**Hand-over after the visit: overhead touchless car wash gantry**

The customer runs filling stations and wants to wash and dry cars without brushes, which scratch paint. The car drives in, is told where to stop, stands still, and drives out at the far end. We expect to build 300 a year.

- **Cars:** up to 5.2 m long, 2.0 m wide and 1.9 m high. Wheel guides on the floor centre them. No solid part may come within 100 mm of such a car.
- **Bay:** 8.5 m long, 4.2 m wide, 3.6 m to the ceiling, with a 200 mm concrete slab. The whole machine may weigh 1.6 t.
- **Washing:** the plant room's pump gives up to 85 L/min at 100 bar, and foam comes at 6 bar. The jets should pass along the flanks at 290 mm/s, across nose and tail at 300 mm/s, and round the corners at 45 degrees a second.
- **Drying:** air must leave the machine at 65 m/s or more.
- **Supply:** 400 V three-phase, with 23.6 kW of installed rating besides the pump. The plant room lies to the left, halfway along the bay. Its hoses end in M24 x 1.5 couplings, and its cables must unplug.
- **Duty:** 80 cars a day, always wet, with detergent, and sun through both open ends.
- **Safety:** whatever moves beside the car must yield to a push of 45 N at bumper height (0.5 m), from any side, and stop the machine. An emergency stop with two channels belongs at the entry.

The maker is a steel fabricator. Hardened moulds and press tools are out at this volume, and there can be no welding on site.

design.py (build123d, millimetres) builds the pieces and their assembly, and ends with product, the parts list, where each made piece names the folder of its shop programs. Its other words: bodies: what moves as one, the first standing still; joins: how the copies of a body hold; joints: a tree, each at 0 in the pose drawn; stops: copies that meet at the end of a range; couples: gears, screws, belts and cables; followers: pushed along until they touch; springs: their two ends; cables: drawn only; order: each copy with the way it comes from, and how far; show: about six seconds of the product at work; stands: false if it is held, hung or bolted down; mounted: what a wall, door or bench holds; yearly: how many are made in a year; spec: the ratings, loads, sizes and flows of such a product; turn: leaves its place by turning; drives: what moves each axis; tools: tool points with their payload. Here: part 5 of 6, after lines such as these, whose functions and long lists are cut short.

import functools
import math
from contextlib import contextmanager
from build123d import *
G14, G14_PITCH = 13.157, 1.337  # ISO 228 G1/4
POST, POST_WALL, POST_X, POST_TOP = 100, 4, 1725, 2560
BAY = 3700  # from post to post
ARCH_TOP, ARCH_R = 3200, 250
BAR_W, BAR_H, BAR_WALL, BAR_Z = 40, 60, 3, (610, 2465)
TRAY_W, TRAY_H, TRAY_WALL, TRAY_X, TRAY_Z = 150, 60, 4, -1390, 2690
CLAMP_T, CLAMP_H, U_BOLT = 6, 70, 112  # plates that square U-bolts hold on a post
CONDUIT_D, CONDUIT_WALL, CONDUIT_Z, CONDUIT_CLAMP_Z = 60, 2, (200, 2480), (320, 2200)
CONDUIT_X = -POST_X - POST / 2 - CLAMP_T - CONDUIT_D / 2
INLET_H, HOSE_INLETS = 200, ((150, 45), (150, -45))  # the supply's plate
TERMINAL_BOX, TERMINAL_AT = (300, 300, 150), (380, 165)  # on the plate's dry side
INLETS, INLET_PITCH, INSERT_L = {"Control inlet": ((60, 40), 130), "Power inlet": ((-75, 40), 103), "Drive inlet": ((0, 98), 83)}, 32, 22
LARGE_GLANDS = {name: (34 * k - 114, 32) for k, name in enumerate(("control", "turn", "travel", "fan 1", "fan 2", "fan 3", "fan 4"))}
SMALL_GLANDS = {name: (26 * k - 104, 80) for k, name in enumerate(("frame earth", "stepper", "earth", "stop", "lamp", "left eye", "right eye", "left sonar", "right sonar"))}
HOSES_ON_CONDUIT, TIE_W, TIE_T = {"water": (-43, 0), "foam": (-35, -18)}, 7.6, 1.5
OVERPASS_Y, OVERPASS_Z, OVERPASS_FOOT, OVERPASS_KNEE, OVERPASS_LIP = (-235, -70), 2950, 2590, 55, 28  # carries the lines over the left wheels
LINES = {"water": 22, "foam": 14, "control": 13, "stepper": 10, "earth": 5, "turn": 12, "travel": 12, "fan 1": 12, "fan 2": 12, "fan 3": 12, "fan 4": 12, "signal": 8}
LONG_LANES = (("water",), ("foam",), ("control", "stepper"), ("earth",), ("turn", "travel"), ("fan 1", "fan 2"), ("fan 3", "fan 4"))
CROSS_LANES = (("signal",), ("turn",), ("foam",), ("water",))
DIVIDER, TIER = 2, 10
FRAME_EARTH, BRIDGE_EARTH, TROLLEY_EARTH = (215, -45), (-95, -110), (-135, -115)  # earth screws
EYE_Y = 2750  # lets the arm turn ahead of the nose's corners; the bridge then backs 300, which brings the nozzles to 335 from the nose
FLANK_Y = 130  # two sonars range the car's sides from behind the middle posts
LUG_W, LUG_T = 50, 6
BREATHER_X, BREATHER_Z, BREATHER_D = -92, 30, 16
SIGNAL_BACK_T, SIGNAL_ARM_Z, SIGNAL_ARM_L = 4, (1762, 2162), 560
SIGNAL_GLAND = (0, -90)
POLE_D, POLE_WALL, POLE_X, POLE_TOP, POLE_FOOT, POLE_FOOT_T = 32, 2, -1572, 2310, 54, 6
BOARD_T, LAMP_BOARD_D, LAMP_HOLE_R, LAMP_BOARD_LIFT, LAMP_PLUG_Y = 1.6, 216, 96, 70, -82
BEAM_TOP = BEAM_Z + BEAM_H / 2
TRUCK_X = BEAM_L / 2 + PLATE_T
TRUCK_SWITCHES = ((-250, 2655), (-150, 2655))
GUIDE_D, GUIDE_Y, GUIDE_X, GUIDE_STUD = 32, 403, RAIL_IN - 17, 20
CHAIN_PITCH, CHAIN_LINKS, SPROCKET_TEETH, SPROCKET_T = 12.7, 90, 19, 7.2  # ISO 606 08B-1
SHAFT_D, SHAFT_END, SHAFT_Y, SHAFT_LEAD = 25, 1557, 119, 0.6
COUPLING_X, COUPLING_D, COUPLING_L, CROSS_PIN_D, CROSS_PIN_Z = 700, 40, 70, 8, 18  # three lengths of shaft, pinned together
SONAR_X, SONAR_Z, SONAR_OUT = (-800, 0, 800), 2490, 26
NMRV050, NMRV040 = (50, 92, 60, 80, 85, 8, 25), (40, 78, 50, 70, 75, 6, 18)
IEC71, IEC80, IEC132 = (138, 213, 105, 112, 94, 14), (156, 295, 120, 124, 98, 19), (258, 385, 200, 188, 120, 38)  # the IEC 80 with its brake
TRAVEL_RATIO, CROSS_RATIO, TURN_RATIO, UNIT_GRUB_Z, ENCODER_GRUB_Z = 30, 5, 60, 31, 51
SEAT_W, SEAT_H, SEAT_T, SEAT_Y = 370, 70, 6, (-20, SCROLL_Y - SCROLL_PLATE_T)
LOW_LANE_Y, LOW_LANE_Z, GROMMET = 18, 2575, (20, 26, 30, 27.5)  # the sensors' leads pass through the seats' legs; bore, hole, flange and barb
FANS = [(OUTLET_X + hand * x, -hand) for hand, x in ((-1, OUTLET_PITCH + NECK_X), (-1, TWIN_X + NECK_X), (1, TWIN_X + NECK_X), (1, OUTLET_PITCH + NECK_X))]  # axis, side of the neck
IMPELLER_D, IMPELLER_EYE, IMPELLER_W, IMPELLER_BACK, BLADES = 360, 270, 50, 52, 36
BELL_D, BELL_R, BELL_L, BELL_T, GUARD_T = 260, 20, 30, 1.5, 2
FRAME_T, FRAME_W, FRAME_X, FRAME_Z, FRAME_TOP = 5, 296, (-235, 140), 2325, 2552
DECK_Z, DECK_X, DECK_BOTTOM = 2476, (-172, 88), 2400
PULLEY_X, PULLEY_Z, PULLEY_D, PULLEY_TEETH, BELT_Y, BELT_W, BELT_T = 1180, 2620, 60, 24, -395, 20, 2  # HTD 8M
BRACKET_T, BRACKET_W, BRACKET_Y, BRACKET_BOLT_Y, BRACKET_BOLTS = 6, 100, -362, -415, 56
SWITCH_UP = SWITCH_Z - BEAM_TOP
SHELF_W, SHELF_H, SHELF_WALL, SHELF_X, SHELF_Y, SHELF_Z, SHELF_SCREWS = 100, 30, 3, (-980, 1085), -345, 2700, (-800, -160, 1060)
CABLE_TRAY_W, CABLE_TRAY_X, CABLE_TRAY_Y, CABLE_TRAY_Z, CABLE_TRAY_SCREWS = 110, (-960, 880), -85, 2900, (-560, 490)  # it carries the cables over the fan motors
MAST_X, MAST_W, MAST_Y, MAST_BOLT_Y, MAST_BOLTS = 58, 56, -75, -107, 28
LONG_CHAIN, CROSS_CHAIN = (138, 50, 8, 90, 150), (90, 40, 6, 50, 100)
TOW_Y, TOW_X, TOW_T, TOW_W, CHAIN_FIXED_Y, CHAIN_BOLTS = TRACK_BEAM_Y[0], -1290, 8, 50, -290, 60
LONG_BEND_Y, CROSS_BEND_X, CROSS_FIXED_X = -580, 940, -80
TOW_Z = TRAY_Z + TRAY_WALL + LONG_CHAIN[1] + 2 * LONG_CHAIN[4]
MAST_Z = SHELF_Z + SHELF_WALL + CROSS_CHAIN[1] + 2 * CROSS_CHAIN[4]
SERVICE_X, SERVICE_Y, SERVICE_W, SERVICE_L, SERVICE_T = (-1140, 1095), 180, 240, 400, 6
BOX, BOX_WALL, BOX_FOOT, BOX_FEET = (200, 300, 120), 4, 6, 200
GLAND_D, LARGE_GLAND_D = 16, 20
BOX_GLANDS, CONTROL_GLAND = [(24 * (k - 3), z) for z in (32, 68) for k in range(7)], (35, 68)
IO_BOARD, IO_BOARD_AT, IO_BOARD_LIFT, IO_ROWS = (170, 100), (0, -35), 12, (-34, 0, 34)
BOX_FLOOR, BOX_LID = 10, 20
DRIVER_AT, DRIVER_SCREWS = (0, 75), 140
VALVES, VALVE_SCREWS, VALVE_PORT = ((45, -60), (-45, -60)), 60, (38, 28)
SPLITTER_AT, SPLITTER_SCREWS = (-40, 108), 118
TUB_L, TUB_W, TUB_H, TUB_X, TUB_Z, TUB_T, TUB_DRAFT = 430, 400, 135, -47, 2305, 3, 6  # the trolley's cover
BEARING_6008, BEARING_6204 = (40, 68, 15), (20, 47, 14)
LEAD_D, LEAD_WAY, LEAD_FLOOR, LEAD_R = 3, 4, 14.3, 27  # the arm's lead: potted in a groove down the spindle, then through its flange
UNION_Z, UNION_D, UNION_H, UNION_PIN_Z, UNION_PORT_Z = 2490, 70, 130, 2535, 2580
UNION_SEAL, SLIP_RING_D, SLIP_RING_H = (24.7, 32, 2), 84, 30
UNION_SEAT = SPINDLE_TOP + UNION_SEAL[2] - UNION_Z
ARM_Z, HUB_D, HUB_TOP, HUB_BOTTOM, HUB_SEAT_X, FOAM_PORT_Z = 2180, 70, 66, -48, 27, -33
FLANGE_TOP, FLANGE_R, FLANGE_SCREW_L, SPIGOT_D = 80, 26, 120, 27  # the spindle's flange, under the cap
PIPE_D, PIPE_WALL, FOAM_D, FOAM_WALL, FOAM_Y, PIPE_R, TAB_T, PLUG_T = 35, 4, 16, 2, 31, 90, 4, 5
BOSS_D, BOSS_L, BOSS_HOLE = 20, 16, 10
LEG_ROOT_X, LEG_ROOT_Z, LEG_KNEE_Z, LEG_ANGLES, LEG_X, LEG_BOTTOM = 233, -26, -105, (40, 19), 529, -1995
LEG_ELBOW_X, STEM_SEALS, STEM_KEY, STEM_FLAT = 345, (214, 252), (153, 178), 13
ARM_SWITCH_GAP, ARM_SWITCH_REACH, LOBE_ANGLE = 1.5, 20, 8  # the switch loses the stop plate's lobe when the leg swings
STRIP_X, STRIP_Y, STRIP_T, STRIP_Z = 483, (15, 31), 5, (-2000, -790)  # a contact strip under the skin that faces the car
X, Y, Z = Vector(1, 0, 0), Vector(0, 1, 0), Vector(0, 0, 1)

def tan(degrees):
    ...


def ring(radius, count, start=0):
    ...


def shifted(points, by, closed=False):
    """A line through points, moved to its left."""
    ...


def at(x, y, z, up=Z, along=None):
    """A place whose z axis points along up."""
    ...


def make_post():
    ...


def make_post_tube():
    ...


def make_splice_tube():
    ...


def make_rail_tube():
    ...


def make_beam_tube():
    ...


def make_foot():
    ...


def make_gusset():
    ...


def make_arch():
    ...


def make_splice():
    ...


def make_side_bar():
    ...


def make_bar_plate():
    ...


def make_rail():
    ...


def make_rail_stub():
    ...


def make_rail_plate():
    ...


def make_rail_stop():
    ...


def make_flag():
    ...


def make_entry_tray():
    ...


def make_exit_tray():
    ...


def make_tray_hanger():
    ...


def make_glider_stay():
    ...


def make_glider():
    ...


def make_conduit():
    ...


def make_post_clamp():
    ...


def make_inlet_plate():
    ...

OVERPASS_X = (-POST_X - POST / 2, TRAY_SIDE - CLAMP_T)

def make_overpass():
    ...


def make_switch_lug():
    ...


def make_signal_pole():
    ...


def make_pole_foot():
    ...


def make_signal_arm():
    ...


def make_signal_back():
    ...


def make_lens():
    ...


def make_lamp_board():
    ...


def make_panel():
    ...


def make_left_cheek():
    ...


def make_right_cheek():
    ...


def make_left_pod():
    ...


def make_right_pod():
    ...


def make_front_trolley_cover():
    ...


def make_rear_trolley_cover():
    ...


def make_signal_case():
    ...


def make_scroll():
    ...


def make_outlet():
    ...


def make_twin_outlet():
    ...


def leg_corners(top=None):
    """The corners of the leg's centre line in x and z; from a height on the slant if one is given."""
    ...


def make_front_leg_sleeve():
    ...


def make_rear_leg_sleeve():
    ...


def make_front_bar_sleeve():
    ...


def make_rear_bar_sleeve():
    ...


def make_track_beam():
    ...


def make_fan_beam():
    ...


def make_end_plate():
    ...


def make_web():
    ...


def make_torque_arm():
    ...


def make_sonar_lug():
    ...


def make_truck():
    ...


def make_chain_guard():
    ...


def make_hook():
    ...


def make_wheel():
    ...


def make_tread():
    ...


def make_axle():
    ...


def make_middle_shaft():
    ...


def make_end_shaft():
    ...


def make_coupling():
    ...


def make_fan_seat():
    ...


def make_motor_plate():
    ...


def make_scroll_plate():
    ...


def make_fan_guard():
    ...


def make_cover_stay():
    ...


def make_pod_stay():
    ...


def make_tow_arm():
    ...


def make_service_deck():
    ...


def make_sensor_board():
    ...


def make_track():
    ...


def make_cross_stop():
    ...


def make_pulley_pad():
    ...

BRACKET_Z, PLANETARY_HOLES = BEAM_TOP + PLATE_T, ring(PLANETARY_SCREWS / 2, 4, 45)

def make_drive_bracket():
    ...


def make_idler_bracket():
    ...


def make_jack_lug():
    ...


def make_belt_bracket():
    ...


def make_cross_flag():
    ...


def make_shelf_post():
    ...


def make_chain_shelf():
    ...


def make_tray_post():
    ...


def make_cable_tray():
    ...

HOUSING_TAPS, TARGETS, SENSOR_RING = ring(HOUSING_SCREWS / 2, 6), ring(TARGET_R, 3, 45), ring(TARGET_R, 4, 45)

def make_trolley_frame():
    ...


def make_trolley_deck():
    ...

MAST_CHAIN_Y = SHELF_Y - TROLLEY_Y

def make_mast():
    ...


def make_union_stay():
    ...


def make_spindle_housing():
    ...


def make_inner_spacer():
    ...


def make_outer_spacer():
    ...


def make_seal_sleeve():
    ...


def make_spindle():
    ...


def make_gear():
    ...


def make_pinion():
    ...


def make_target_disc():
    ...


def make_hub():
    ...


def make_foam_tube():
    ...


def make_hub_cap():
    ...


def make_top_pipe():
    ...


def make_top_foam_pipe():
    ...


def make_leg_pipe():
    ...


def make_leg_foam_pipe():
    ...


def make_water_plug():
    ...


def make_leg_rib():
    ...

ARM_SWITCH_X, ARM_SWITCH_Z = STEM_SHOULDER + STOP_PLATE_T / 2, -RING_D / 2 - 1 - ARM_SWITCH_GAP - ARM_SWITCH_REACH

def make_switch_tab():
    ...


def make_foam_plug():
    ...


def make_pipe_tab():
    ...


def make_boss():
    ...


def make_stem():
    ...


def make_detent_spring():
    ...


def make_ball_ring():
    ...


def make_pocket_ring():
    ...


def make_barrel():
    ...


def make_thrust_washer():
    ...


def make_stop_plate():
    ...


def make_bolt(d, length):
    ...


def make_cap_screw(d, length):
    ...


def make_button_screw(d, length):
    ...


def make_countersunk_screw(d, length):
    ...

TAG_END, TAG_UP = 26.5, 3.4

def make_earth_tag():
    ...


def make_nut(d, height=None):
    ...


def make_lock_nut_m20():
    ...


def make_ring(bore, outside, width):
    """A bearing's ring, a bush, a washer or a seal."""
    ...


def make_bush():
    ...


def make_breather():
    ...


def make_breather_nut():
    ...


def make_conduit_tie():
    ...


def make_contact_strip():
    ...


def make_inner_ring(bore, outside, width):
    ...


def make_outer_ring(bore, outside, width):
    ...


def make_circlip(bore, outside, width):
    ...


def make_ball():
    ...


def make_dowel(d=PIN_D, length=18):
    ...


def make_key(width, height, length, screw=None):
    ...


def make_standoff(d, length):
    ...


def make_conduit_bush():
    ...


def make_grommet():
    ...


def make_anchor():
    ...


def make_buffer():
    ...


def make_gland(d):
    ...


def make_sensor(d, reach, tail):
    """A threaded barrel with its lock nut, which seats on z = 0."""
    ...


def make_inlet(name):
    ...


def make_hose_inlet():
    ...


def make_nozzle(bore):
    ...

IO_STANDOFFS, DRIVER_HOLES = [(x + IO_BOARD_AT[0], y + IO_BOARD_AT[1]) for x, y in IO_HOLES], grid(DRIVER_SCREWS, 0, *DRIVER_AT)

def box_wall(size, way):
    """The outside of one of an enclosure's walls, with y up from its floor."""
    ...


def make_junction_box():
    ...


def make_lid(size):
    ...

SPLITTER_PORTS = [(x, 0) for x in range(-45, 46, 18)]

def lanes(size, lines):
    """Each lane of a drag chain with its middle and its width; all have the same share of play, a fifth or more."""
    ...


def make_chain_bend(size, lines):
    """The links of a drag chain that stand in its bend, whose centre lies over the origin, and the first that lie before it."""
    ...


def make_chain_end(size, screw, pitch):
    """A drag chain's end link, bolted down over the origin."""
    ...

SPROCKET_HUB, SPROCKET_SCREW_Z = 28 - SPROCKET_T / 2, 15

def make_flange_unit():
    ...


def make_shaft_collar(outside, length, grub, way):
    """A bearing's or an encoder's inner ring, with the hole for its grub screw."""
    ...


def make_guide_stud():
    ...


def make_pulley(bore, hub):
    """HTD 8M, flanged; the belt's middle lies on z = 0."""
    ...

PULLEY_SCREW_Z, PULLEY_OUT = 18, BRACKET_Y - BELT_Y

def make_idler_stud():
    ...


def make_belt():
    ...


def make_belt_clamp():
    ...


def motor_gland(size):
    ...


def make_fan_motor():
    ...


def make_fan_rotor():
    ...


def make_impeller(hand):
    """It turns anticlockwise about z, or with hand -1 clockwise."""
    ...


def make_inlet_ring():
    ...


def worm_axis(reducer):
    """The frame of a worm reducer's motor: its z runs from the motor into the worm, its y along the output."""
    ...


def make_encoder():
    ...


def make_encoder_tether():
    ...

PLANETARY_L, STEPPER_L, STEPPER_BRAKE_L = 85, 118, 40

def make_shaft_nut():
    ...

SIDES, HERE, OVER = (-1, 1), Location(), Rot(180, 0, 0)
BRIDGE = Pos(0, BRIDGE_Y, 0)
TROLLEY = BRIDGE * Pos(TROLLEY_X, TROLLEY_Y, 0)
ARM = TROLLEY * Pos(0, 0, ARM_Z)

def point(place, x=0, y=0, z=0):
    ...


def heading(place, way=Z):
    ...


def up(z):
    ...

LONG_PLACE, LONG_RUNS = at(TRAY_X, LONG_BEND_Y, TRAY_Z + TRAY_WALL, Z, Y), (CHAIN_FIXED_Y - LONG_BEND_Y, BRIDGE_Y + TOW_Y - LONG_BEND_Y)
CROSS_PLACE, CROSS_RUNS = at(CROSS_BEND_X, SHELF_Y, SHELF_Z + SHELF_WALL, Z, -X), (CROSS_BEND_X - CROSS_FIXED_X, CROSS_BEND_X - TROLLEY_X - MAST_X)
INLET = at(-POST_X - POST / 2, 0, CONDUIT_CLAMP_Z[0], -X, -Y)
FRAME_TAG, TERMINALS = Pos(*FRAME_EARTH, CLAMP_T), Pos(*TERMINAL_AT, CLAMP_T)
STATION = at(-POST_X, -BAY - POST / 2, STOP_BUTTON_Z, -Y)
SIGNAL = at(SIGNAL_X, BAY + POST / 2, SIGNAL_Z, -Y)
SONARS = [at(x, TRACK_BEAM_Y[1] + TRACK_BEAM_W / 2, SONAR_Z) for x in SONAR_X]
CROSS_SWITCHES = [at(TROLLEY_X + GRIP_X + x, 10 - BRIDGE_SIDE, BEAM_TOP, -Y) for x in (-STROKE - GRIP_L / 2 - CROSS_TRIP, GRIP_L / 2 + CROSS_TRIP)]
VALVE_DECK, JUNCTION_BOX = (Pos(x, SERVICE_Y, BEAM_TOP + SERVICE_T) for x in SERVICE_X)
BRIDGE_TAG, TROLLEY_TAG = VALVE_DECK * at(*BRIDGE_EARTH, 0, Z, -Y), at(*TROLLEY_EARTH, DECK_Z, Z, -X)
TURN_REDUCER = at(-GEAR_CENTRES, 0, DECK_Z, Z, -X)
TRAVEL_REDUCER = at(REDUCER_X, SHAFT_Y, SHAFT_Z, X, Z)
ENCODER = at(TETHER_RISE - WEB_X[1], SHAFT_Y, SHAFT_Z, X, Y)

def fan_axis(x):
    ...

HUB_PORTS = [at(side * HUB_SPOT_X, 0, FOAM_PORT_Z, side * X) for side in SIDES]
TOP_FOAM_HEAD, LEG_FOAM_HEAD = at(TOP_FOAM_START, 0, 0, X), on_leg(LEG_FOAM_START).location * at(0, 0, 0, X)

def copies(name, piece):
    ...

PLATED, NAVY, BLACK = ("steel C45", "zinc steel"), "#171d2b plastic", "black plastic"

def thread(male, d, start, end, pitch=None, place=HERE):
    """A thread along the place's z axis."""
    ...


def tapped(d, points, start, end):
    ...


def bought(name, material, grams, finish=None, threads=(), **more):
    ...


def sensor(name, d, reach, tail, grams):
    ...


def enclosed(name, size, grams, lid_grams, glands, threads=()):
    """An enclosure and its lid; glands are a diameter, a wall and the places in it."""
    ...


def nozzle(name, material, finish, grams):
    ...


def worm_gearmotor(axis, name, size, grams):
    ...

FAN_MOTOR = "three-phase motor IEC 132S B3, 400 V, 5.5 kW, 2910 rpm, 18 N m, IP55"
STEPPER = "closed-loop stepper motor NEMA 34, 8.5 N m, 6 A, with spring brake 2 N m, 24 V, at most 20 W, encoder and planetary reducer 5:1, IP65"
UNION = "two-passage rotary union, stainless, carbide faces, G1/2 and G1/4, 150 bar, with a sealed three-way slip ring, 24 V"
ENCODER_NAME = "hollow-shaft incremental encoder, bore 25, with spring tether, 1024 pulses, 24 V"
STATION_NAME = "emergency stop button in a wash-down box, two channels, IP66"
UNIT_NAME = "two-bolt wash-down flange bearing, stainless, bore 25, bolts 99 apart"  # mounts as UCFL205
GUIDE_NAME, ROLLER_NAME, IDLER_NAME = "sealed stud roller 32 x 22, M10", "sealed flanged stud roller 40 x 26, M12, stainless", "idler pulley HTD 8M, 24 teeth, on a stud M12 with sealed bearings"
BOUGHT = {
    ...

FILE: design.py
    "Water nozzle": nozzle("flat-fan nozzle R1/4 with thread sealant, 50 degrees, 6.3 L/min at 100 bar", "stainless steel", None, 14),
    "Foam nozzle": nozzle("flat-fan nozzle R1/4 with thread sealant, 80 degrees, for foam", "acetal", "yellow plastic", 3),
    "Push fitting": bought("push-in fitting G1/4 with its seal, for 8 mm hose", "stainless steel", 18, threads=[thread(True, G14, 0, -8, G14_PITCH)]),
    "Hose inlet": bought("bulkhead hose union M24 x 1.5, 250 bar", "stainless steel", 190, threads=[thread(True, 24, 0, -32, 1.5)]),
    "Bulkhead nut": bought("bulkhead nut M24 x 1.5", "stainless steel", 25, threads=[thread(False, 24, 0, 8, 1.5)]),
    "Control inlet": bought("supply inlet: heavy-duty plug 24 B, 64 poles, bulkhead housing with gasket, 24 and 48 V, 10 A, IP65", "aluminium", 380, "grey paint"),
    "Power inlet": bought("supply inlet: heavy-duty plug 16 B, 16 poles, bulkhead housing with gasket, 500 V 16 A, IP65", "aluminium", 260, "grey paint"),
    "Drive inlet": bought("supply inlet: heavy-duty plug 10 B, 10 poles, bulkhead housing with gasket, 500 V 16 A, IP65", "aluminium", 200, "grey paint"),
    "Large cable gland": bought("cable gland M20 x 1.5, cable 8 to 14, IP68", "nickel-plated brass", 34, "nickel", [thread(True, LARGE_GLAND_D, 0, -7, 1.5)]),
    "Breather": bought("membrane vent plug M16 x 1.5 with its seal, IP68", "PA6", 4, BLACK, [thread(True, BREATHER_D, 0, -10, 1.5)]),
    "Breather nut": bought("lock nut M16 x 1.5 for glands", "PA6", 1, BLACK, [thread(False, BREATHER_D, 0, 5, 1.5)]),
    "Signal gasket": bought("self-adhesive sealing tape 12 x 3, closed-cell EPDM foam", "foam", 12, "black rubber"),
    "Conduit tie": bought("cable tie 7.6 x 300, UV-stable", "PA6", 4, BLACK, flexible=True),
    "Overpass tie": bought("cable tie 7.6 x 450, UV-stable", "PA6", 6, BLACK, flexible=True),
    "Shim pack": bought("pack of slotted shims 40 x 20 for M8", "stainless steel", 21),
    "Torque bush": bought("flanged rubber-metal bush 10 x 24 x 22, steel sleeves", "steel", 45, "black rubber"),
    "Arm switch": sensor("inductive switch M12, 4 mm, normally open, 24 V, IP69K", 12, ARM_SWITCH_REACH, 35, 25),
    "Contact strip": bought(f"safety contact strip 16 x 5 x {STRIP_Z[1] - STRIP_Z[0]}, normally closed, 24 V, IP67", "rubber EPDM", 120, "black rubber"),
    "Cable gland": bought("cable gland M16 x 1.5, cable 5 to 10, IP68", "nickel-plated brass", 22, "nickel", [thread(True, GLAND_D, 0, -7, 1.5)]),
    "Stop station": bought(STATION_NAME, "PC", 120, "yellow plastic"),
    "Stop button": bought(STATION_NAME, "PC", 25, "red plastic"),
    "Photo eye": sensor("through-beam photoelectric sensor M18, 24 V, IP67", 18, 40, 35, 70),
    "Travel switch": sensor("inductive limit switch M18, 8 mm, 24 V, IP67", 18, 70, 25, 90),
    "Cross switch": sensor("inductive limit switch M18, 8 mm, 24 V, IP67, short", 18, 10, 30, 50),
    "Turn switch": sensor("inductive home switch M12, 4 mm, 24 V, IP67", 12, 20, 35, 25),
    "Sonar": bought("ultrasonic sensor M30, 3.5 m, 24 V, IP67", "nickel-plated brass", 150, "nickel", [thread(True, 30, 0, -40, 1.5)]),
    "Valve": bought("solenoid valve G1/2, 24 V 12 W, 150 bar, normally closed", "stainless steel", 1300),
    "Splitter": bought("sensor splitter, 5 x M12, 24 V, IP67", "PBT", 125, "yellow plastic"),
    "Stepper driver": bought("closed-loop stepper driver 48 V 8 A, with brake relay", "aluminium", 580, "black paint"),
    **enclosed("Junction", BOX, 1250, 380, [(GLAND_D, -Y, BOX_GLANDS), (LARGE_GLAND_D, -X, [CONTROL_GLAND])], [*tapped(4, DRIVER_HOLES, BOX_FLOOR, 2), *tapped(3, IO_STANDOFFS, BOX_FLOOR, 3)]),
    **enclosed("Terminal", TERMINAL_BOX, 1750, 540, [(GLAND_D, -Y, SMALL_GLANDS.values()), (LARGE_GLAND_D, -Y, LARGE_GLANDS.values())]),
    # the drag chains' grams are those of the links that are drawn
    "Long chain bend": bought("drag chain 138 x 50, radius 150, 42 links, with dividers and shelves", "PA6-GF30", 1250, BLACK),
    "Long chain end": bought("end link of drag chain 138 x 50, with strain relief comb", "PA6-GF30", 260, BLACK),
    "Cross chain bend": bought("drag chain 90 x 40, radius 100, 26 links, with dividers", "PA6-GF30", 360, BLACK),
    "Cross chain end": bought("end link of drag chain 90 x 40, with strain relief comb", "PA6-GF30", 70, BLACK),
    "Roller chain": bought(f"roller chain 08B-1, stainless, {CHAIN_LINKS} pitches", "stainless steel", 800),
    "Shaft sprocket": bought("sprocket 08B-1, 19 teeth, bore 25 with keyway", "stainless steel", 560, threads=[thread(False, 6, 28, 15.8, place=at(0, 0, SPROCKET_SCREW_Z, X))]),
    "Wheel sprocket": bought("plate sprocket 08B-1, 19 teeth, bore 32", "stainless steel", 210),
    "Flange unit": bought(UNIT_NAME, "stainless steel", 580),
    "Flange unit ring": bought(UNIT_NAME, "stainless steel", 86, None, [thread(False, 6, 17, SHAFT_D / 2, place=at(0, 0, UNIT_GRUB_Z, X))]),
    "Encoder": bought(ENCODER_NAME, "aluminium", 420, "black paint"),
    "Encoder tether": bought(ENCODER_NAME, "stainless spring steel", 15, "steel", flexible=True),
    "Encoder hub": bought(ENCODER_NAME, "stainless steel", 180, threads=[thread(False, 6, 18, SHAFT_D / 2, place=at(0, 0, ENCODER_GRUB_Z, Y))]),
    "Guide roller stud": bought(GUIDE_NAME, "stainless steel", 60, threads=[thread(True, 10, 0, -GUIDE_STUD)]),
    "Guide roller": bought(GUIDE_NAME, "stainless steel", 110),
    "Track roller stud": bought(ROLLER_NAME, "stainless steel", 70, threads=[thread(True, 12, -3, -19)]),
    "Track roller": bought(ROLLER_NAME, "stainless steel", 220),
    "Idler stud": bought(IDLER_NAME, "stainless steel", 130, threads=[thread(True, 12, PULLEY_OUT - 4, PULLEY_OUT + 14)]),
    "Idler pulley": bought(IDLER_NAME, "aluminium", 200),
    "Drive pulley": bought("timing pulley HTD 8M, 24 teeth, 20 wide, bore 16 with keyway", "aluminium", 210, threads=[thread(False, 6, 19, 10.3, place=at(0, 0, PULLEY_SCREW_Z, X))]),
    "Belt": bought("timing belt HTD 8M, 20 wide, polyurethane with steel cords, open", "rubber", 620, "black rubber", flexible=True),
    "Belt clamp": bought("toothed clamp plate for belt HTD 8M, 20 wide", "aluminium", 150),
    "Planetary reducer": bought(STEPPER, "steel", 1700, threads=tapped(6, PLANETARY_HOLES, 0, -12)),
    "Planet carrier": bought(STEPPER, "steel", 800),
    "Stepper": bought(STEPPER, "steel", 3800, "black paint"),
    "Stepper rotor": bought(STEPPER, "steel", 1200),
    **worm_gearmotor("Travel", "worm reducer NMRV050 30:1 with three-phase brake motor IEC 80, 400 V, 0.75 kW, 1400 rpm, spring brake 5 N m, IP55", NMRV050, (2300, 1200, 9200, 3300)),
    **worm_gearmotor("Turn", "worm reducer NMRV040 60:1 with slip clutch, three-phase motor IEC 71, 400 V, 0.37 kW, 1370 rpm and encoder, IP55", NMRV040, (1500, 900, 4500, 1900)),
    "Fan motor": bought(FAN_MOTOR, "aluminium", 29000, "#30363c paint"),
    "Fan rotor": bought(FAN_MOTOR, "steel", 12000, threads=[thread(False, 12, 80, 52)]),
    "Impeller": bought(f"balanced forward-curved impeller {IMPELLER_D} x {IMPELLER_W}, right hand, bore 38 with keyway", "aluminium", 2400),
    "Left-hand impeller": bought(f"balanced forward-curved impeller {IMPELLER_D} x {IMPELLER_W}, left hand, bore 38 with keyway", "aluminium", 2400),
    "Inlet ring": bought(f"spun inlet ring {BELL_D} for impeller {IMPELLER_D}", "aluminium", 380),
    "Union body": bought(UNION, "stainless steel", 2950),
    # the rotor is tightened on its seal to fifty times its own drag, and has thread lock
    "Union rotor": bought(UNION, "stainless steel", 600, threads=[thread(True, 24, UNION_SEAT, UNION_SEAT - 17, 1.5)]),
}


# ---------------------------------------------------------------- hoses and cables


def run(body, place, d, *corners):
    """Points and directions along a line whose corners are rounded to three diameters."""
    points = [Vector(point(place, *corner)) for corner in corners]
    ways = [(q - p).normalized() for p, q in zip(points, points[1:])]
    line = [(points[0], ways[0])]
    for corner, a, b in zip(points[1:], ways, ways[1:]):
        back = 3 * d * tan(a.get_angle(b) / 2)
        line += [(corner - a * back, a), (corner + b * back, b)]
    line.append((points[-1], ways[-1]))
    return [[body, [round(v, 1) for v in p], [round(v, 3) for v in way]] for (p, way), (before, _) in zip(line, [(Vector(), 0), *line]) if (p - before).length > 1]


def ways(size, lines):
    """Where each line lies in a drag chain: across it, and outward from its middle."""
    return {name: (middle, tier) for lane, middle, _ in lanes(size, lines) for name, tier in zip(lane, (TIER, -TIER) if len(lane) > 1 else (0,))}


def through_chain(place, size, runs, bodies, lane, tier):
    """From the fixed end round the bend to the towed end of a drag chain."""
    fixed, bend, towed = bodies
    radius, middle = size[4] + tier, size[1] / 2 - tier
    line = [(fixed, runs[0] - 20, middle, -X), (bend, size[3], middle, -X), *((bend, -radius * math.sin(a), middle + radius * (1 - math.cos(a)), Vector(-math.cos(a), 0, math.sin(a))) for a in (k * math.pi / 4 for k in range(5)))]
    return [[body, point(place, x, -lane, z), heading(place, way)] for body, x, z, way in [*line, (towed, runs[1] - 20, middle + 2 * radius, X)]]


def cable(d, *runs, finish="black rubber"):
    return {"d": d, "finish": finish, "through": [p for part in runs for p in part]}


LONG_WAYS, CROSS_WAYS = ways(LONG_CHAIN, LONG_LANES), ways(CROSS_CHAIN, CROSS_LANES)  # toward +x in the tray, toward +y on the shelf
AT_CONDUIT = {**HOSES_ON_CONDUIT, "earth": (0, 0), **dict(zip([*LARGE_GLANDS, "stepper"], ring(20.5, 8, 22.5)))}
LOWER_Z, UPPER_Z, OVER_MOTORS_Z = TRAY_Z + TRAY_WALL + LONG_CHAIN[1] / 2, TOW_Z - LONG_CHAIN[1] / 2, CABLE_TRAY_Z + SHELF_WALL + 10
SHELF_RUN_Z, MAST_RUN_Z = SHELF_Z + SHELF_WALL + CROSS_CHAIN[1] / 2, MAST_Z - CROSS_CHAIN[1] / 2
IN_CABLE_TRAY = ("fan 1", "fan 2", "fan 3", "fan 4", "control", "stepper", "signal", "travel")  # side by side, from the rear wall
LOW_LANES = [(LOW_LANE_Y + y, LOW_LANE_Z + z) for y, z in ring(6, 6, 210)]  # encoder, three sonars and two valves share the grommets


def from_inlet(name):
    """From the back of its plug's insert down through its gland in the terminal box."""
    x, z = {**LARGE_GLANDS, **SMALL_GLANDS}[name]
    (u, v), _ = INLETS["Drive inlet" if name in ("turn", "travel") else "Power inlet" if "fan" in name or "earth" in name else "Control inlet"]
    u, v, floor = u - 0.36 * x, v + math.copysign(8, z - v), -TERMINAL_BOX[1] / 2
    corners = [(TERMINAL_BOX[0] / 2 - INSERT_L, u, v), (x, u, v), *[(x, floor + 35, z)] * (v != z)]
    return [point(INLET * TERMINALS, *corner) for corner in corners], point(INLET * TERMINALS, x, floor, z)[:2]


def trunk(name, *corners):
    """From the supply's plate up the conduit, over the overpass and through the long chain; the corners follow on the bridge."""
    d, (dx, dy), (lane, tier) = LINES[name], AT_CONDUIT[name], LONG_WAYS[name]
    x, lane_x, names = CONDUIT_X + dx, TRAY_X + lane, list(LINES)
    if name in HOSES_ON_CONDUIT:
        x0, y0, z0 = point(INLET, *HOSE_INLETS[names.index(name)], -26)
        low = CONDUIT_Z[0] - 4 * d - 28
        start = [(x0, y0, z0), (x0 + 3 * d + 7, y0, z0), (x0 + 3 * d + 7, y0, low), (x, y0, low)]
    else:
        start, (x0, y0) = from_inlet(name)
        low = CONDUIT_Z[0] - 40 - 12 * (dy > 0)
        start += [(x0, y0, 375 + 0.4 * y0), (x, -80, low)]
    y = OVERPASS_Y[1] + 1 + d / 2 - sum(LINES[other] + 2 for other in names[: names.index(name) + 1])
    (x0, x1), top, knee = OVERPASS_X, OVERPASS_Z, OVERPASS_KNEE
    over = [(u, y, z) for u, z in shifted([(x0, 2780), (x0, top - knee), (x0 + knee, top), (x1 - knee, top), (x1, top - knee), (x1, 2850)], CLAMP_T + 0.75 * d)]
    rise = [(x, dy, low), (x, dy, CONDUIT_Z[1] + 40), (min(x, CONDUIT_X - 20), y, 2690), *over]
    frame = run("frame", HERE, d, *start, *rise, (lane_x, y, LOWER_Z + 4 * d + 10), (lane_x, y, LOWER_Z - tier), (lane_x, CHAIN_FIXED_Y + 20, LOWER_Z - tier))
    chain = through_chain(LONG_PLACE, LONG_CHAIN, LONG_RUNS, ("frame", "long chain bend", "bridge"), lane, tier)
    turn_y, z = TOW_Y + 130 - lane, UPPER_Z + tier
    return frame + chain + run("bridge", BRIDGE, d, (lane_x, TOW_Y + 20, z), (lane_x, turn_y, z), (TOW_X + 90, turn_y, z), *corners)


def tray_lane(name):
    """Where a cable lies in the cable tray."""
    before = IN_CABLE_TRAY[: IN_CABLE_TRAY.index(name)]
    return CABLE_TRAY_Y + CABLE_TRAY_W / 2 - SHELF_WALL - 1 - sum(LINES[other] + 1.5 for other in before) - LINES[name] / 2


def past_seats(k, y):
    """From its lane in the last grommet to the lane in front of the junction box."""
    x = FANS[-1][0] + SEAT_W / 2
    return [(x + 20, *LOW_LANES[k]), (x + 45, y, LOW_LANES[k][1])]


def in_shelf(name):
    return [(x, SHELF_Y + CROSS_WAYS[name][0], SHELF_RUN_Z) for x in (SHELF_X[0] - 60, CROSS_FIXED_X - 20)]


def to_trolley(name, *corners):
    chain = through_chain(BRIDGE * CROSS_PLACE, CROSS_CHAIN, CROSS_RUNS, ("bridge", "cross chain bend", "trolley"), *CROSS_WAYS[name])
    y = MAST_CHAIN_Y + CROSS_WAYS[name][0]
    return chain + run("trolley", TROLLEY, LINES[name], (MAST_X - 20, y, MAST_RUN_Z), (corners[0][0], y, MAST_RUN_Z), *corners)


def into_box(k, z=None, y=-60):
    """From the lane in front of the junction box through one of its glands to the terminals."""
    x, rise = BOX_GLANDS[k]
    x, floor, low = SERVICE_X[1] + x, BEAM_TOP + SERVICE_T, BEAM_TOP + SERVICE_T + BOX_GLANDS[0][1]
    row = SERVICE_Y + (DRIVER_AT[1] - 50 if k in (0, 12, 13) else IO_BOARD_AT[1] + IO_ROWS[0 if k < 7 else 2] - 3)
    end = x + {0: 36, 12: -24, 13: -24}.get(k, 0)
    inside = [(x, row, low)] if k < 7 else [(x, row - 45, floor + rise), (end, row - 12, low), (end, row, low)]
    if k == 0:  # over the board to the driver
        inside = [(x, row - 150, low), (end, row - 100, low + 20), (end, row - 25, low + 20), (end, row, low)]
    return [*([(x, y, z)] if z else []), (x, y, floor + rise), *inside]


def hoses():
    union = {"water": [(-125, 0, MAST_RUN_Z - 150), (-125, 0, UNION_PORT_Z), (-UNION_D / 2 - 12, 0, UNION_PORT_Z)], "foam": [(-20, -70, MAST_RUN_Z - 90), (0, 0, MAST_RUN_Z - 170), (0, 0, UNION_Z + UNION_H - 4)]}
    for name, (x, y) in zip(union, VALVES):
        d, (x, y), z = LINES[name], (SERVICE_X[0] + x, SERVICE_Y + y), BEAM_TOP + SERVICE_T + VALVE_PORT[1]
        reach, lane = VALVE_PORT[0] + 3 * d + 8, in_shelf(name)
        yield cable(d, trunk(name, (x + 60, TOW_Y + 330, UPPER_Z - 40), (x, y + reach, UPPER_Z - 150), (x, y + reach, z), (x, y + VALVE_PORT[0] - 4, z)))
        yield cable(d, run("bridge", BRIDGE, d, (x, y - VALVE_PORT[0] + 4, z), (x, y - reach, z), (x, y - reach, SHELF_RUN_Z), (x, *lane[0][1:]), lane[1]), to_trolley(name, *union[name]))
    hub, top, leg = ([ARM * port * up(z) for port in ports] for ports, z in ((HUB_PORTS, 14), ([Pos(0, FOAM_Y, 0) * TOP_FOAM_HEAD], BOSS_L + 14), ([Pos(0, FOAM_Y, 0) * LEG_FOAM_HEAD], BOSS_L + 14)))
    yield cable(8, [["arm", point(hub[0]), heading(hub[0])], ["arm", point(top[0]), heading(top[0], -Z)]], finish="blue rubber")
    slack = run("leg", ARM, 8, (135, 6, -42), (165, 8, -46), (200, 16, -72), (LEG_ROOT_X + 8, FOAM_Y, LEG_KNEE_Z - 10), (LEG_ELBOW_X, FOAM_Y, leg_corners()[2][1]), tuple((ARM.inverse() * leg[0]).position))
    yield cable(8, [["arm", point(hub[1]), heading(hub[1])], ["arm", point(ARM, 90, 0, -38), [1, 0, 0]]], slack, finish="blue rubber")

def power_cables():
    for k, (x, _) in enumerate(FANS):
        name, gland, over = f"fan {k + 1}", point(fan_axis(x), *motor_gland(IEC132)), CABLE_TRAY_Z + SHELF_H + 10
        y = tray_lane(name)
        out = [(x - 130, y, OVER_MOTORS_Z), (x - 60, y, over), (x, y, over), (x, gland[1] - 60, over), (x, gland[1] - 20, gland[2]), gland]
        yield cable(LINES[name], trunk(name, (SERVICE_X[0] + 140, y, OVER_MOTORS_Z), *out))
    x, y, z = point(TRAVEL_REDUCER * worm_axis(NMRV050).location, *motor_gland(IEC80))
    yield cable(LINES["travel"], trunk("travel", (SERVICE_X[0] + 140, tray_lane("travel"), OVER_MOTORS_Z), (x, tray_lane("travel"), OVER_MOTORS_Z), (x, y, OVER_MOTORS_Z), (x, y, z)))
    x, y, z = point(TURN_REDUCER * worm_axis(NMRV040).location, *motor_gland(IEC71))
    lane = in_shelf("turn")
    yield cable(LINES["turn"], trunk("turn", (lane[0][0] - 60, lane[0][1], UPPER_Z - 100), (lane[0][0] - 60, *lane[0][1:]), lane[1]), to_trolley("turn", (x - 45, y, z + 110), (x - 45, y, z), (x, y, z)))
    yield cable(LINES["stepper"], trunk("stepper", (SERVICE_X[0] + 140, tray_lane("stepper"), OVER_MOTORS_Z), *into_box(0, OVER_MOTORS_Z, tray_lane("stepper"))))
    for k, (z, d) in zip((12, 13), ((-STEPPER_L + 20, 8), (-STEPPER_L - STEPPER_BRAKE_L - 12, 5))):
        y = BRACKET_Y + PLANETARY_L - z
        yield cable(d, run("bridge", BRIDGE, d, (PULLEY_X, y, PULLEY_Z + (43 if d == 8 else 30)), (PULLEY_X, y, 2700), *into_box(k, 2700)))


def earth_wires():
    to_tag = lambda tag: [point(tag, TAG_END + out, 0, TAG_UP) for out in (30, 0)]
    x, y, z = point(BRIDGE_TAG, TAG_END + 30, 0, TAG_UP)
    motor = point(TURN_REDUCER * worm_axis(NMRV040).location, 0, IEC71[3] - 30, -24 - IEC71[4] / 2)
    (start, gland), tag, side = from_inlet("frame earth"), to_tag(INLET * FRAME_TAG)[1], motor[1] - IEC71[4] / 2
    lines = [
        run("frame", HERE, 5, *start, (*gland, tag[2]), (tag[0], gland[1], tag[2]), tag),
        trunk("earth", (x, TOW_Y + 220, UPPER_Z - 60), (x, y, UPPER_Z - 200), *to_tag(BRIDGE_TAG)),
        run("trolley", TROLLEY, 5, (motor[0], side, motor[2]), (motor[0], TROLLEY_EARTH[1], motor[2]), (motor[0], TROLLEY_EARTH[1], DECK_Z + TAG_UP), to_tag(TROLLEY_TAG)[1]),
    ]
    return [cable(LINES["earth"], line, finish="#7fb52a plastic") for line in lines]


def signal_cables():
    lead = lambda *corners, d=5: cable(d, run("bridge", BRIDGE, d, *corners), finish="grey rubber")
    x, y, z = point(JUNCTION_BOX * box_wall(BOX, -X).location, *CONTROL_GLAND, 65)
    inside = [(x + 80, y, z), point(JUNCTION_BOX, -56, IO_BOARD_AT[1], BOX_GLANDS[0][1] + 4)]
    yield cable(LINES["control"], trunk("control", (SERVICE_X[0] + 140, tray_lane("control"), OVER_MOTORS_Z), (x, tray_lane("control"), OVER_MOTORS_Z), (x, y, z + 120), (x, y, z), *inside), finish="grey rubber")
    x, y, z = point(ENCODER, 0, 50, 24)
    low = LOW_LANES[0][1]
    yield lead((x, y, z), (x, y, low), (x, -10, low), (SERVICE_X[0] - 60, -10, low), (SERVICE_X[0] + 100, *LOW_LANES[0]), *past_seats(0, -54), *into_box(1, y=-54))
    for k, lug in enumerate(SONARS):
        x, y, z = point(lug, 0, SONAR_OUT, 52)
        yield lead((x, y, z), (x, y, LOW_LANES[1 + k][1]), (x, *LOW_LANES[1 + k]), *past_seats(1 + k, -42 + 6 * k), *into_box(2 + k, y=-42 + 6 * k))
    for k, (y, z) in enumerate(TRUCK_SWITCHES):
        yield lead((TRUCK_X - 25, y, z), (TRUCK_X - 60 + 8 * k, y, z), (TRUCK_X - 60 + 8 * k, -80 + 8 * k, z), *into_box(5 + k, z, -80 + 8 * k))
    for k, lug in enumerate(CROSS_SWITCHES):
        x, y, z = point(lug, 0, SWITCH_UP, LUG_T + 30)
        side, top = SERVICE_X[1] + 22 + 8 * k, 2678
        yield lead((x, y, z), (x, y - 24 - 8 * k, z), (x, y - 24 - 8 * k, top), (side, y - 24 - 8 * k, top), (side, -120, top), *into_box(10 + k, top, -70))
    for k, (x, y) in enumerate(VALVES):
        x, y, z = point(VALVE_DECK, x + 14, y - 30, 80)
        yield lead((x, y, z), (x + 20, y, z), (x + 20, LOW_LANES[4 + k][0], z), (x + 20, *LOW_LANES[4 + k]), *past_seats(4 + k, -66 - 6 * k), *into_box(7 + k, y=-66 - 6 * k))
    lane, ports = in_shelf("signal"), [(SPLITTER_AT[0] + x, SPLITTER_AT[1]) for x, _ in SPLITTER_PORTS]
    (x, y), (end, side, _), d = ports[-1], lane[0], LINES["signal"]
    back = [*reversed(into_box(9, OVER_MOTORS_Z, tray_lane("signal"))), (end + 40, tray_lane("signal"), OVER_MOTORS_Z), (end, -200, OVER_MOTORS_Z - 20), (end, side, SHELF_RUN_Z + 80), *lane]
    yield cable(d, run("bridge", BRIDGE, d, *back), to_trolley("signal", (x - 70, -55, 2780), (x - 70, -55, 2660), (x - 70, y, 2575), (x, y, 2575), (x, y, DECK_Z + 30)), finish="grey rubber")
    for (x, y), k in zip(SENSOR_RING, (0, 2, 3, 1)):
        port, top = ports[3 - k], 2552 + 2 * k
        round_union = [(1.2 * x, 0, top), (1.2 * x, 70, top)] if y < 0 else []
        yield cable(4, run("trolley", TROLLEY, 4, (x, y, DECK_Z + 35), (x, y, top), *round_union, (*port, top), (*port, DECK_Z + 30)), finish="grey rubber")
    brushes = UNION_Z + SLIP_RING_H / 2
    yield cable(4, run("trolley", TROLLEY, 4, (0, SLIP_RING_D / 2 + 8, brushes), (0, 70, brushes), (0, 70, brushes + 35), (*ports[4], brushes + 35), (*ports[4], DECK_Z + 30)), finish="grey rubber")


def arm_leads():
    """From the slip ring down the spindle's groove and past the hub to the arm switch, and from that to the contact strip."""
    rotor, groove_y, tail, beside = UNION_Z - ARM_Z - 8, LEAD_FLOOR + LEAD_D / 2 + 0.2, ARM_SWITCH_Z - 35, PIPE_D / 2 + LEAD_D
    spindle = [(0, 16, rotor), (0, 25, rotor), (0, 25, rotor - 15.5), (0, groove_y, rotor - 24.5), (0, groove_y, FLANGE_TOP + 26), (0, LEAD_R, FLANGE_TOP + 8), (0, LEAD_R, 15)]
    arm = run("arm", ARM, LEAD_D, *spindle, (0, 38.5, 0), (0, 38.5, -20), (28, 32, -24), (56, 16, -26), (70, 9, -38), (90, 9, -38))
    leg = run("leg", ARM, LEAD_D, (135, 14, -42), (165, 16, -44), (205, beside + 1, -60), (LEG_ROOT_X + 20, beside + 1, tail - 13), (ARM_SWITCH_X, beside + 1, tail - 13), (ARM_SWITCH_X, 0, tail - 13), (ARM_SWITCH_X, 0, tail))
    yield cable(LEAD_D, arm, leg, finish="grey rubber")
    strip = [(LEG_ELBOW_X, -beside, leg_corners()[2][1]), (STRIP_X + 15, -beside, STRIP_Z[1] + 90), (STRIP_X, -beside, STRIP_Z[1] + 30), (STRIP_X, -beside, STRIP_Z[1])]
    yield cable(LEAD_D, run("leg", ARM, LEAD_D, (ARM_SWITCH_X, 0, tail), (ARM_SWITCH_X, 0, tail - 13), (ARM_SWITCH_X, -beside, tail - 13), (ARM_SWITCH_X, -beside, tail - 70), *strip), finish="grey rubber")


def frame_cables():
    """They are tied along the bars, posts and arches; those ties are left off"""
    inner, outer, bar = POST / 2 + 8 - POST_X, POST_X + 42, BAR_Z[0] - BAR_H / 2
    station, gland = point(STATION, 0, -54, CLAMP_T + 24), point(SIGNAL, *SIGNAL_GLAND, SIGNAL_BACK_T + LAMP_BOARD_LIFT - 14)
    behind = BAY + POST / 2 + 45
    sensors = {"eye": (EYE_Y, bar - SWITCH_UP, POST_X + LUG_T / 2 + 35, BAY - POST / 2 - 15), "sonar": (FLANK_Y, bar - SONAR_OUT, POST_X - LUG_T / 2 + 52, POST / 2 + 15)}  # place, tail, and the arch's side
    for k, name in enumerate(list(SMALL_GLANDS)[3:]):
        (start, (x0, y0)), z = from_inlet(name), bar - 6 - 6 * k
        if name == "stop":
            end = [(inner, station[1], z), (station[0], station[1], z + 100), station]
        elif name == "lamp":
            end = [(inner, behind, z), (POLE_X - 22, behind, z + 100), (POLE_X - 22, behind, gland[2]), (gland[0], behind, gland[2]), gland, (gland[0], gland[1], gland[2] + 120)]
        else:  # the right ones cross the bay on an arch; each ends in a drip loop
            side, (y, height, tail, arch) = (1 if "right" in name else -1), sensors[name.split()[1]]
            over = [(-outer, 2980), (ARCH_R - POST_X - 65, ARCH_TOP - 30)]
            end = [(inner, y - 60, z), (inner, y - 60, height - 110)]
            if side > 0:
                end = [(inner, arch, z), (-outer, arch, z - 60), *((u, arch, v) for u, v in over), *((-u, arch, v) for u, v in over[::-1])]
                end += [(outer, arch, z), (outer, y + 60, z), (outer, y + 60, height - 110)] if arch > y else [(outer, arch, height - 110)]
            end += [(side * (tail + 30), y, height - 110), (side * (tail + 30), y, height), (side * tail, y, height)]
        yield cable(6, run("frame", HERE, 6, *start, (x0, y0, 150), (inner, y0, 150), (inner, y0, z), *end), finish="grey rubber")


# Supply rails; the cabinet with PLC, inverters, contactors and safety relay stands in the equipment room and plugs into the sealed terminal box.
# The three plugs differ in size, so that none fits another's inlet.
#   Power inlet, 12 of 16 poles: 400 V three-phase, 63 A, from the mains through fuses and an earth leakage breaker;
#     a motor breaker and a contactor for each fan, 5.5 kW and 10.5 A, on "fan 1" to "fan 4" (4 x 2.5 mm2, with earth).
#   Drive inlet, 8 of 10 poles: 400 V from two inverters; travel motor, 1.9 A, on "travel" (4 x 1.5 mm2 and a pair for its brake, which a relay on the inverter lifts);
#     turn motor, 1.1 A, on "turn", a hybrid cable (4 x 1.5 mm2) whose encoder pairs go on to the control inlet.
#   Earth, 6 mm2, from the plugs' earth pins: to a screw of its own on the frame, and on "earth" to one on the bridge, which the treads insulate;
#     the trolley's screw has a wire from the turn motor's earth terminal.
#   Control inlet, 56 of 64 poles, 24 and 48 V only:
#     48 V DC, 8 A, fused, on "stepper" (2 x 2.5 mm2, 1.2 V lost, and two screened pairs for step and direction): the driver in the junction box,
#       which has a lead to the stepper, 6 A, with two more wires for its brake, and one to its encoder.
#       The driver's relay lifts the brake with 24 V from the sensor board, and lets it close when the 48 V drop.
#     24 V DC, 3 A, on "control" (18 x 0.5 mm2), fused on the sensor board: travel encoder, three sonars, two travel and two cross switches on a lead each,
#       four turn switches through the splitter and the cross chain, all to PLC inputs; the water and foam valves, 0.5 A each, from PLC outputs.
#     The arm's loop, through the splitter and the slip ring: the arm switch's output runs through the contact strip. A leg that swings 8 degrees,
#       a touch on its inner face or a broken lead opens it, and with it the safety relay.
#     24 V DC along the frame: lamp board from three PLC outputs, both side sonars, and the stop button, whose two channels open the safety relay.
#   The safety relay drops the contactors, the inverters, the 48 V supply and the pump; the spring brakes then stop the bridge in 43 mm and the trolley in 15 mm.
#   Water at 100 bar and foam at 6 bar: inlet, long chain, valve, cross chain, union, spindle, hub, pipes, nozzles.
#     The water hose is thermoplastic, SAE 100R7, bore 13, 140 bar; the chains bend it to 100 and 150 mm.
CABLES = [*hoses(), *power_cables(), *earth_wires(), *signal_cables(), *arm_leads(), *frame_cables()]


if __name__ == "__main__":
    assembly = Compound(children=[
        *copies("Foot", make_foot()),  # Foot
        *copies("Post", make_post()),  # Post
        *copies("Splice", make_splice()),  # Splice
        *copies("Splice tube", make_splice_tube()),  # Splice tube
        *copies("Post tube", make_post_tube()),  # Post tube
        *copies("Gusset", make_gusset()),  # Gusset
        *copies("Side bar", make_side_bar()),  # Side bar
        *copies("Bar plate", make_bar_plate()),  # Bar plate
        *copies("Switch lug", make_switch_lug()),  # Switch lug
        *copies("Arch", make_arch()),  # Arch
        *copies("Rail", make_rail()),  # Rail
        *copies("Rail tube", make_rail_tube()),  # Rail tube
        *copies("Rail stub", make_rail_stub()),  # Rail stub
        *copies("Rail plate", make_rail_plate()),  # Rail plate
        *copies("Flag", make_flag()),  # Flag
        *copies("Track beam", make_track_beam()),  # Track beam
        *copies("End plate", make_end_plate()),  # End plate
        *copies("Beam tube", make_beam_tube()),  # Beam tube
        *copies("Fan beam", make_fan_beam()),  # Fan beam
        *copies("Web", make_web()),  # Web
        *copies("Fan seat", make_fan_seat()),  # Fan seat
        *copies("Scroll plate", make_scroll_plate()),  # Scroll plate
        *copies("Pulley pad", make_pulley_pad()),  # Pulley pad
        *copies("Jack lug", make_jack_lug()),  # Jack lug
        *copies("Cover stay", make_cover_stay()),  # Cover stay
        *copies("Pod stay", make_pod_stay()),  # Pod stay
        *copies("Sonar lug", make_sonar_lug()),  # Sonar lug
        *copies("Cross stop", make_cross_stop()),  # Cross stop
        *copies("Shelf post", make_shelf_post()),  # Shelf post
        *copies("Tray post", make_tray_post()),  # Tray post
        *copies("Tow arm", make_tow_arm()),  # Tow arm
        *copies("Service deck", make_service_deck()),  # Service deck
        *copies("Trolley frame", make_trolley_frame()),  # Trolley frame
        *copies("Spindle housing", make_spindle_housing()),  # Spindle housing
        *copies("Outer spacer", make_outer_spacer()),  # Outer spacer
        *copies("Inner spacer", make_inner_spacer()),  # Inner spacer
        *copies("Seal sleeve", make_seal_sleeve()),  # Seal sleeve
        *copies("Spindle", make_spindle()),  # Spindle
        *copies("Gear", make_gear()),  # Gear
        *copies("Target disc", make_target_disc()),  # Target disc
        *copies("Trolley deck", make_trolley_deck()),  # Trolley deck
        *copies("Pinion", make_pinion()),  # Pinion
        *copies("Mast", make_mast()),  # Mast
        *copies("Union stay", make_union_stay()),  # Union stay
        *copies("Track", make_track()),  # Track
        *copies("Drive bracket", make_drive_bracket()),  # Drive bracket
        *copies("Idler bracket", make_idler_bracket()),  # Idler bracket
        *copies("Belt bracket", make_belt_bracket()),  # Belt bracket
        *copies("Cross flag", make_cross_flag()),  # Cross flag
        *copies("Chain shelf", make_chain_shelf()),  # Chain shelf
        *copies("Torque arm", make_torque_arm()),  # Torque arm
        *copies("Middle shaft", make_middle_shaft()),  # Middle shaft
        *copies("Coupling", make_coupling()),  # Coupling
        *copies("End shaft", make_end_shaft()),  # End shaft
        *copies("Truck", make_truck()),  # Truck
        *copies("Hook", make_hook()),  # Hook
        *copies("Wheel", make_wheel()),  # Wheel
        *copies("Tread", make_tread()),  # Tread
        *copies("Axle", make_axle()),  # Axle
        *copies("Chain guard", make_chain_guard()),  # Chain guard
        *copies("Scroll", make_scroll()),  # Scroll
        *copies("Motor plate", make_motor_plate()),  # Motor plate
        *copies("Fan guard", make_fan_guard()),  # Fan guard
        *copies("Outlet", make_outlet()),  # Outlet
        *copies("Twin outlet", make_twin_outlet()),  # Twin outlet
        *copies("Cable tray", make_cable_tray()),  # Cable tray
        *copies("Sensor board", make_sensor_board()),  # Sensor board
        *copies("Panel", make_panel()),  # Panel
        *copies("Left cheek", make_left_cheek()),  # Left cheek
        *copies("Left pod", make_left_pod()),  # Left pod
        *copies("Right cheek", make_right_cheek()),  # Right cheek
        *copies("Right pod", make_right_pod()),  # Right pod
        *copies("Front trolley cover", make_front_trolley_cover()),  # Front trolley cover
        *copies("Rear trolley cover", make_rear_trolley_cover()),  # Rear trolley cover
        *copies("Rail stop", make_rail_stop()),  # Rail stop
        *copies("Tray hanger", make_tray_hanger()),  # Tray hanger
        *copies("Entry tray", make_entry_tray()),  # Entry tray
        *copies("Exit tray", make_exit_tray()),  # Exit tray
        *copies("Overpass", make_overpass()),  # Overpass
        *copies("Glider stay", make_glider_stay()),  # Glider stay
        *copies("Glider", make_glider()),  # Glider
        *copies("Conduit", make_conduit()),  # Conduit
        *copies("Inlet plate", make_inlet_plate()),  # Inlet plate
        *copies("Post clamp", make_post_clamp()),  # Post clamp
        *copies("Pole foot", make_pole_foot()),  # Pole foot
        *copies("Signal pole", make_signal_pole()),  # Signal pole
        *copies("Signal arm", make_signal_arm()),  # Signal arm
        *copies("Signal back", make_signal_back()),  # Signal back
        *copies("Lamp board", make_lamp_board()),  # Lamp board
        *copies("Signal case", make_signal_case()),  # Signal case
        *copies("Lens", make_lens()),  # Lens
        *copies("Hub", make_hub()),  # Hub
        *copies("Foam tube", make_foam_tube()),  # Foam tube
        *copies("Stem", make_stem()),  # Stem
        *copies("Top pipe", make_top_pipe()),  # Top pipe
        *copies("Pipe tab", make_pipe_tab()),  # Pipe tab
        *copies("Top foam pipe", make_top_foam_pipe()),  # Top foam pipe
        *copies("Boss", make_boss()),  # Boss
        *copies("Water plug", make_water_plug()),  # Water plug
        *copies("Foam plug", make_foam_plug()),  # Foam plug
        *copies("Hub cap", make_hub_cap()),  # Hub cap
        *copies("Detent spring", make_detent_spring()),  # Detent spring
        *copies("Ball ring", make_ball_ring()),  # Ball ring
        *copies("Barrel", make_barrel()),  # Barrel
        *copies("Leg pipe", make_leg_pipe()),  # Leg pipe
        *copies("Leg rib", make_leg_rib()),  # Leg rib
        *copies("Switch tab", make_switch_tab()),  # Switch tab
        *copies("Leg foam pipe", make_leg_foam_pipe()),  # Leg foam pipe
        *copies("Pocket ring", make_pocket_ring()),  # Pocket ring
        *copies("Thrust washer", make_thrust_washer()),  # Thrust washer
        *copies("Stop plate", make_stop_plate()),  # Stop plate
        *copies("Rear bar sleeve", make_rear_bar_sleeve()),  # Rear bar sleeve
        *copies("Front bar sleeve", make_front_bar_sleeve()),  # Front bar sleeve
        *copies("Rear leg sleeve", make_rear_leg_sleeve()),  # Rear leg sleeve
        *copies("Front leg sleeve", make_front_leg_sleeve()),  # Front leg sleeve
        *copies("Anchor", make_anchor()),  # Anchor
        *copies("Arm switch", make_sensor(12, ARM_SWITCH_REACH, 35)),  # Arm switch
        *copies("Ball", make_ball()),  # Ball
        *copies("Bearing 6008 inner ring", make_inner_ring(*BEARING_6008)),  # Bearing 6008 inner ring
        *copies("Bearing 6008 outer ring", make_outer_ring(*BEARING_6008)),  # Bearing 6008 outer ring
        *copies("Bearing 6204 inner ring", make_inner_ring(*BEARING_6204)),  # Bearing 6204 inner ring
        *copies("Bearing 6204 outer ring", make_outer_ring(*BEARING_6204)),  # Bearing 6204 outer ring
        *copies("Belt", make_belt()),  # Belt
        *copies("Belt clamp", make_belt_clamp()),  # Belt clamp
        *copies("Bolt M10x30", make_bolt(10, 30)),  # Bolt M10x30
        *copies("Bolt M10x35", make_bolt(10, 35)),  # Bolt M10x35
        *copies("Bolt M12x120", make_bolt(12, 120)),  # Bolt M12x120
        *copies("Bolt M12x130", make_bolt(12, 130)),  # Bolt M12x130
        *copies("Bolt M12x30", make_bolt(12, 30)),  # Bolt M12x30
        *copies("Bolt M12x35", make_bolt(12, 35)),  # Bolt M12x35
        *copies("Bolt M12x80", make_bolt(12, 80)),  # Bolt M12x80
        *copies("Bolt M14x40", make_bolt(14, 40)),  # Bolt M14x40
        *copies("Bolt M5x25", make_bolt(5, 25)),  # Bolt M5x25
        *copies("Bolt M8x16", make_bolt(8, 16)),  # Bolt M8x16
        *copies("Bolt M8x20", make_bolt(8, 20)),  # Bolt M8x20
        *copies("Bolt M8x40", make_bolt(8, 40)),  # Bolt M8x40
        *copies("Breather", make_breather()),  # Breather
        *copies("Breather nut", make_breather_nut()),  # Breather nut
        *copies("Buffer", make_buffer()),  # Buffer
        *copies("Bulkhead nut", make_nut(24)),  # Bulkhead nut
        *copies("Bush", make_bush()),  # Bush
        *copies("Button screw M5x12", make_button_screw(5, 12)),  # Button screw M5x12
        *copies("Button screw M5x20", make_button_screw(5, 20)),  # Button screw M5x20
        *copies("Button screw M6x10", make_button_screw(6, 10)),  # Button screw M6x10
        *copies("Button screw M6x12", make_button_screw(6, 12)),  # Button screw M6x12
        *copies("Button screw M6x16", make_button_screw(6, 16)),  # Button screw M6x16
        *copies("Button screw M6x20", make_button_screw(6, 20)),  # Button screw M6x20
        *copies("Button screw M6x8", make_button_screw(6, 8)),  # Button screw M6x8
        *copies("Cable gland", make_gland(GLAND_D)),  # Cable gland
        *copies("Cap screw M3x12", make_cap_screw(3, 12)),  # Cap screw M3x12
        *copies("Cap screw M3x6", make_cap_screw(3, 6)),  # Cap screw M3x6
        *copies("Cap screw M4x10", make_cap_screw(4, 10)),  # Cap screw M4x10
        *copies("Cap screw M4x12", make_cap_screw(4, 12)),  # Cap screw M4x12
        *copies("Cap screw M4x16", make_cap_screw(4, 16)),  # Cap screw M4x16
        *copies("Cap screw M6x16", make_cap_screw(6, 16)),  # Cap screw M6x16
        *copies("Cap screw M6x30", make_cap_screw(6, 30)),  # Cap screw M6x30
        *copies("Cap screw M8x120", make_cap_screw(8, FLANGE_SCREW_L)),  # Cap screw M8x120
        *copies("Cap screw M8x70", make_cap_screw(8, 70)),  # Cap screw M8x70
        *copies("Cap screw M8x80", make_cap_screw(8, 80)),  # Cap screw M8x80
        *copies("Circlip 20", make_circlip(19, 25, 1.2)),  # Circlip 20
        *copies("Circlip 47", make_circlip(41, 49.5, 1.75)),  # Circlip 47
        *copies("Circlip 68", make_circlip(60, 71, 2.5)),  # Circlip 68
        *copies("Conduit bush", make_conduit_bush()),  # Conduit bush
        *copies("Conduit tie", make_conduit_tie()),  # Conduit tie
        *copies("Contact strip", make_contact_strip()),  # Contact strip
        *copies("Control inlet", make_inlet("Control inlet")),  # Control inlet
        *copies("Countersunk screw M6x20", make_countersunk_screw(6, 20)),  # Countersunk screw M6x20
        *copies("Countersunk screw M8x20", make_countersunk_screw(8, 20)),  # Countersunk screw M8x20
        *copies("Countersunk screw M8x25", make_countersunk_screw(8, 25)),  # Countersunk screw M8x25
        *copies("Cover stand-off", make_standoff(5, FRAME_Z - TUB_Z - TUB_T)),  # Cover stand-off
        *copies("Cross chain bend", make_chain_bend(CROSS_CHAIN, CROSS_LANES)),  # Cross chain bend
        *copies("Cross chain end", make_chain_end(CROSS_CHAIN, 6, MAST_BOLTS)),  # Cross chain end
        *copies("Cross pin", make_dowel(CROSS_PIN_D, COUPLING_D)),  # Cross pin
        *copies("Cross switch", make_sensor(18, 10, 30)),  # Cross switch
        *copies("Dowel", make_dowel()),  # Dowel
        *copies("Drive inlet", make_inlet("Drive inlet")),  # Drive inlet
        *copies("Drive pulley", make_pulley(16, 10)),  # Drive pulley
        *copies("Earth tag", make_earth_tag()),  # Earth tag
        *copies("Encoder", make_encoder()),  # Encoder
        *copies("Encoder hub", make_shaft_collar(36, 56, ENCODER_GRUB_Z, Y)),  # Encoder hub
        *copies("Encoder tether", make_encoder_tether()),  # Encoder tether
        *copies("Fan motor", make_fan_motor()),  # Fan motor
        *copies("Fan rotor", make_fan_rotor()),  # Fan rotor
        *copies("Flange unit", make_flange_unit()),  # Flange unit
        *copies("Flange unit ring", make_shaft_collar(34, 36, UNIT_GRUB_Z, X)),  # Flange unit ring
        *copies("Foam nozzle", make_nozzle(3)),  # Foam nozzle
        *copies("Grommet", make_grommet()),  # Grommet
        *copies("Guide roller", make_ring(12.1, GUIDE_D, 22)),  # Guide roller
        *copies("Guide roller stud", make_guide_stud()),  # Guide roller stud
        *copies("Hose inlet", make_hose_inlet()),  # Hose inlet
        *copies("Idler pulley", make_pulley(17.1, 0)),  # Idler pulley
        *copies("Idler stud", make_idler_stud()),  # Idler stud
        *copies("Impeller", make_impeller(1)),  # Impeller
        *copies("Inlet ring", make_inlet_ring()),  # Inlet ring
        *copies("Junction box", make_junction_box()),  # Junction box
        *copies("Junction lid", make_lid(BOX)),  # Junction lid
        *copies("Key 10x8x25", make_key(10, 8, 25)),  # Key 10x8x25
        *copies("Key 12x8x25", make_key(12, 8, 25)),  # Key 12x8x25
        *copies("Key 8x7x25", make_key(8, 7, 25)),  # Key 8x7x25
        *copies("Large cable gland", make_gland(LARGE_GLAND_D)),  # Large cable gland
        *copies("Left-hand impeller", make_impeller(-1)),  # Left-hand impeller
        *copies("Lip seal", make_ring(45, 62, 8)),  # Lip seal
        *copies("Lock nut", make_shaft_nut()),  # Lock nut
        *copies("Lock nut M20", make_lock_nut_m20()),  # Lock nut M20
        *copies("Long chain bend", make_chain_bend(LONG_CHAIN, LONG_LANES)),  # Long chain bend
        *copies("Long chain end", make_chain_end(LONG_CHAIN, 8, CHAIN_BOLTS)),  # Long chain end
        *copies("Long stand-off", make_standoff(3, LAMP_BOARD_LIFT)),  # Long stand-off
        *copies("Nut M10", make_nut(10)),  # Nut M10
        *copies("Nut M12", make_nut(12)),  # Nut M12
        *copies("Nut M14", make_nut(14)),  # Nut M14
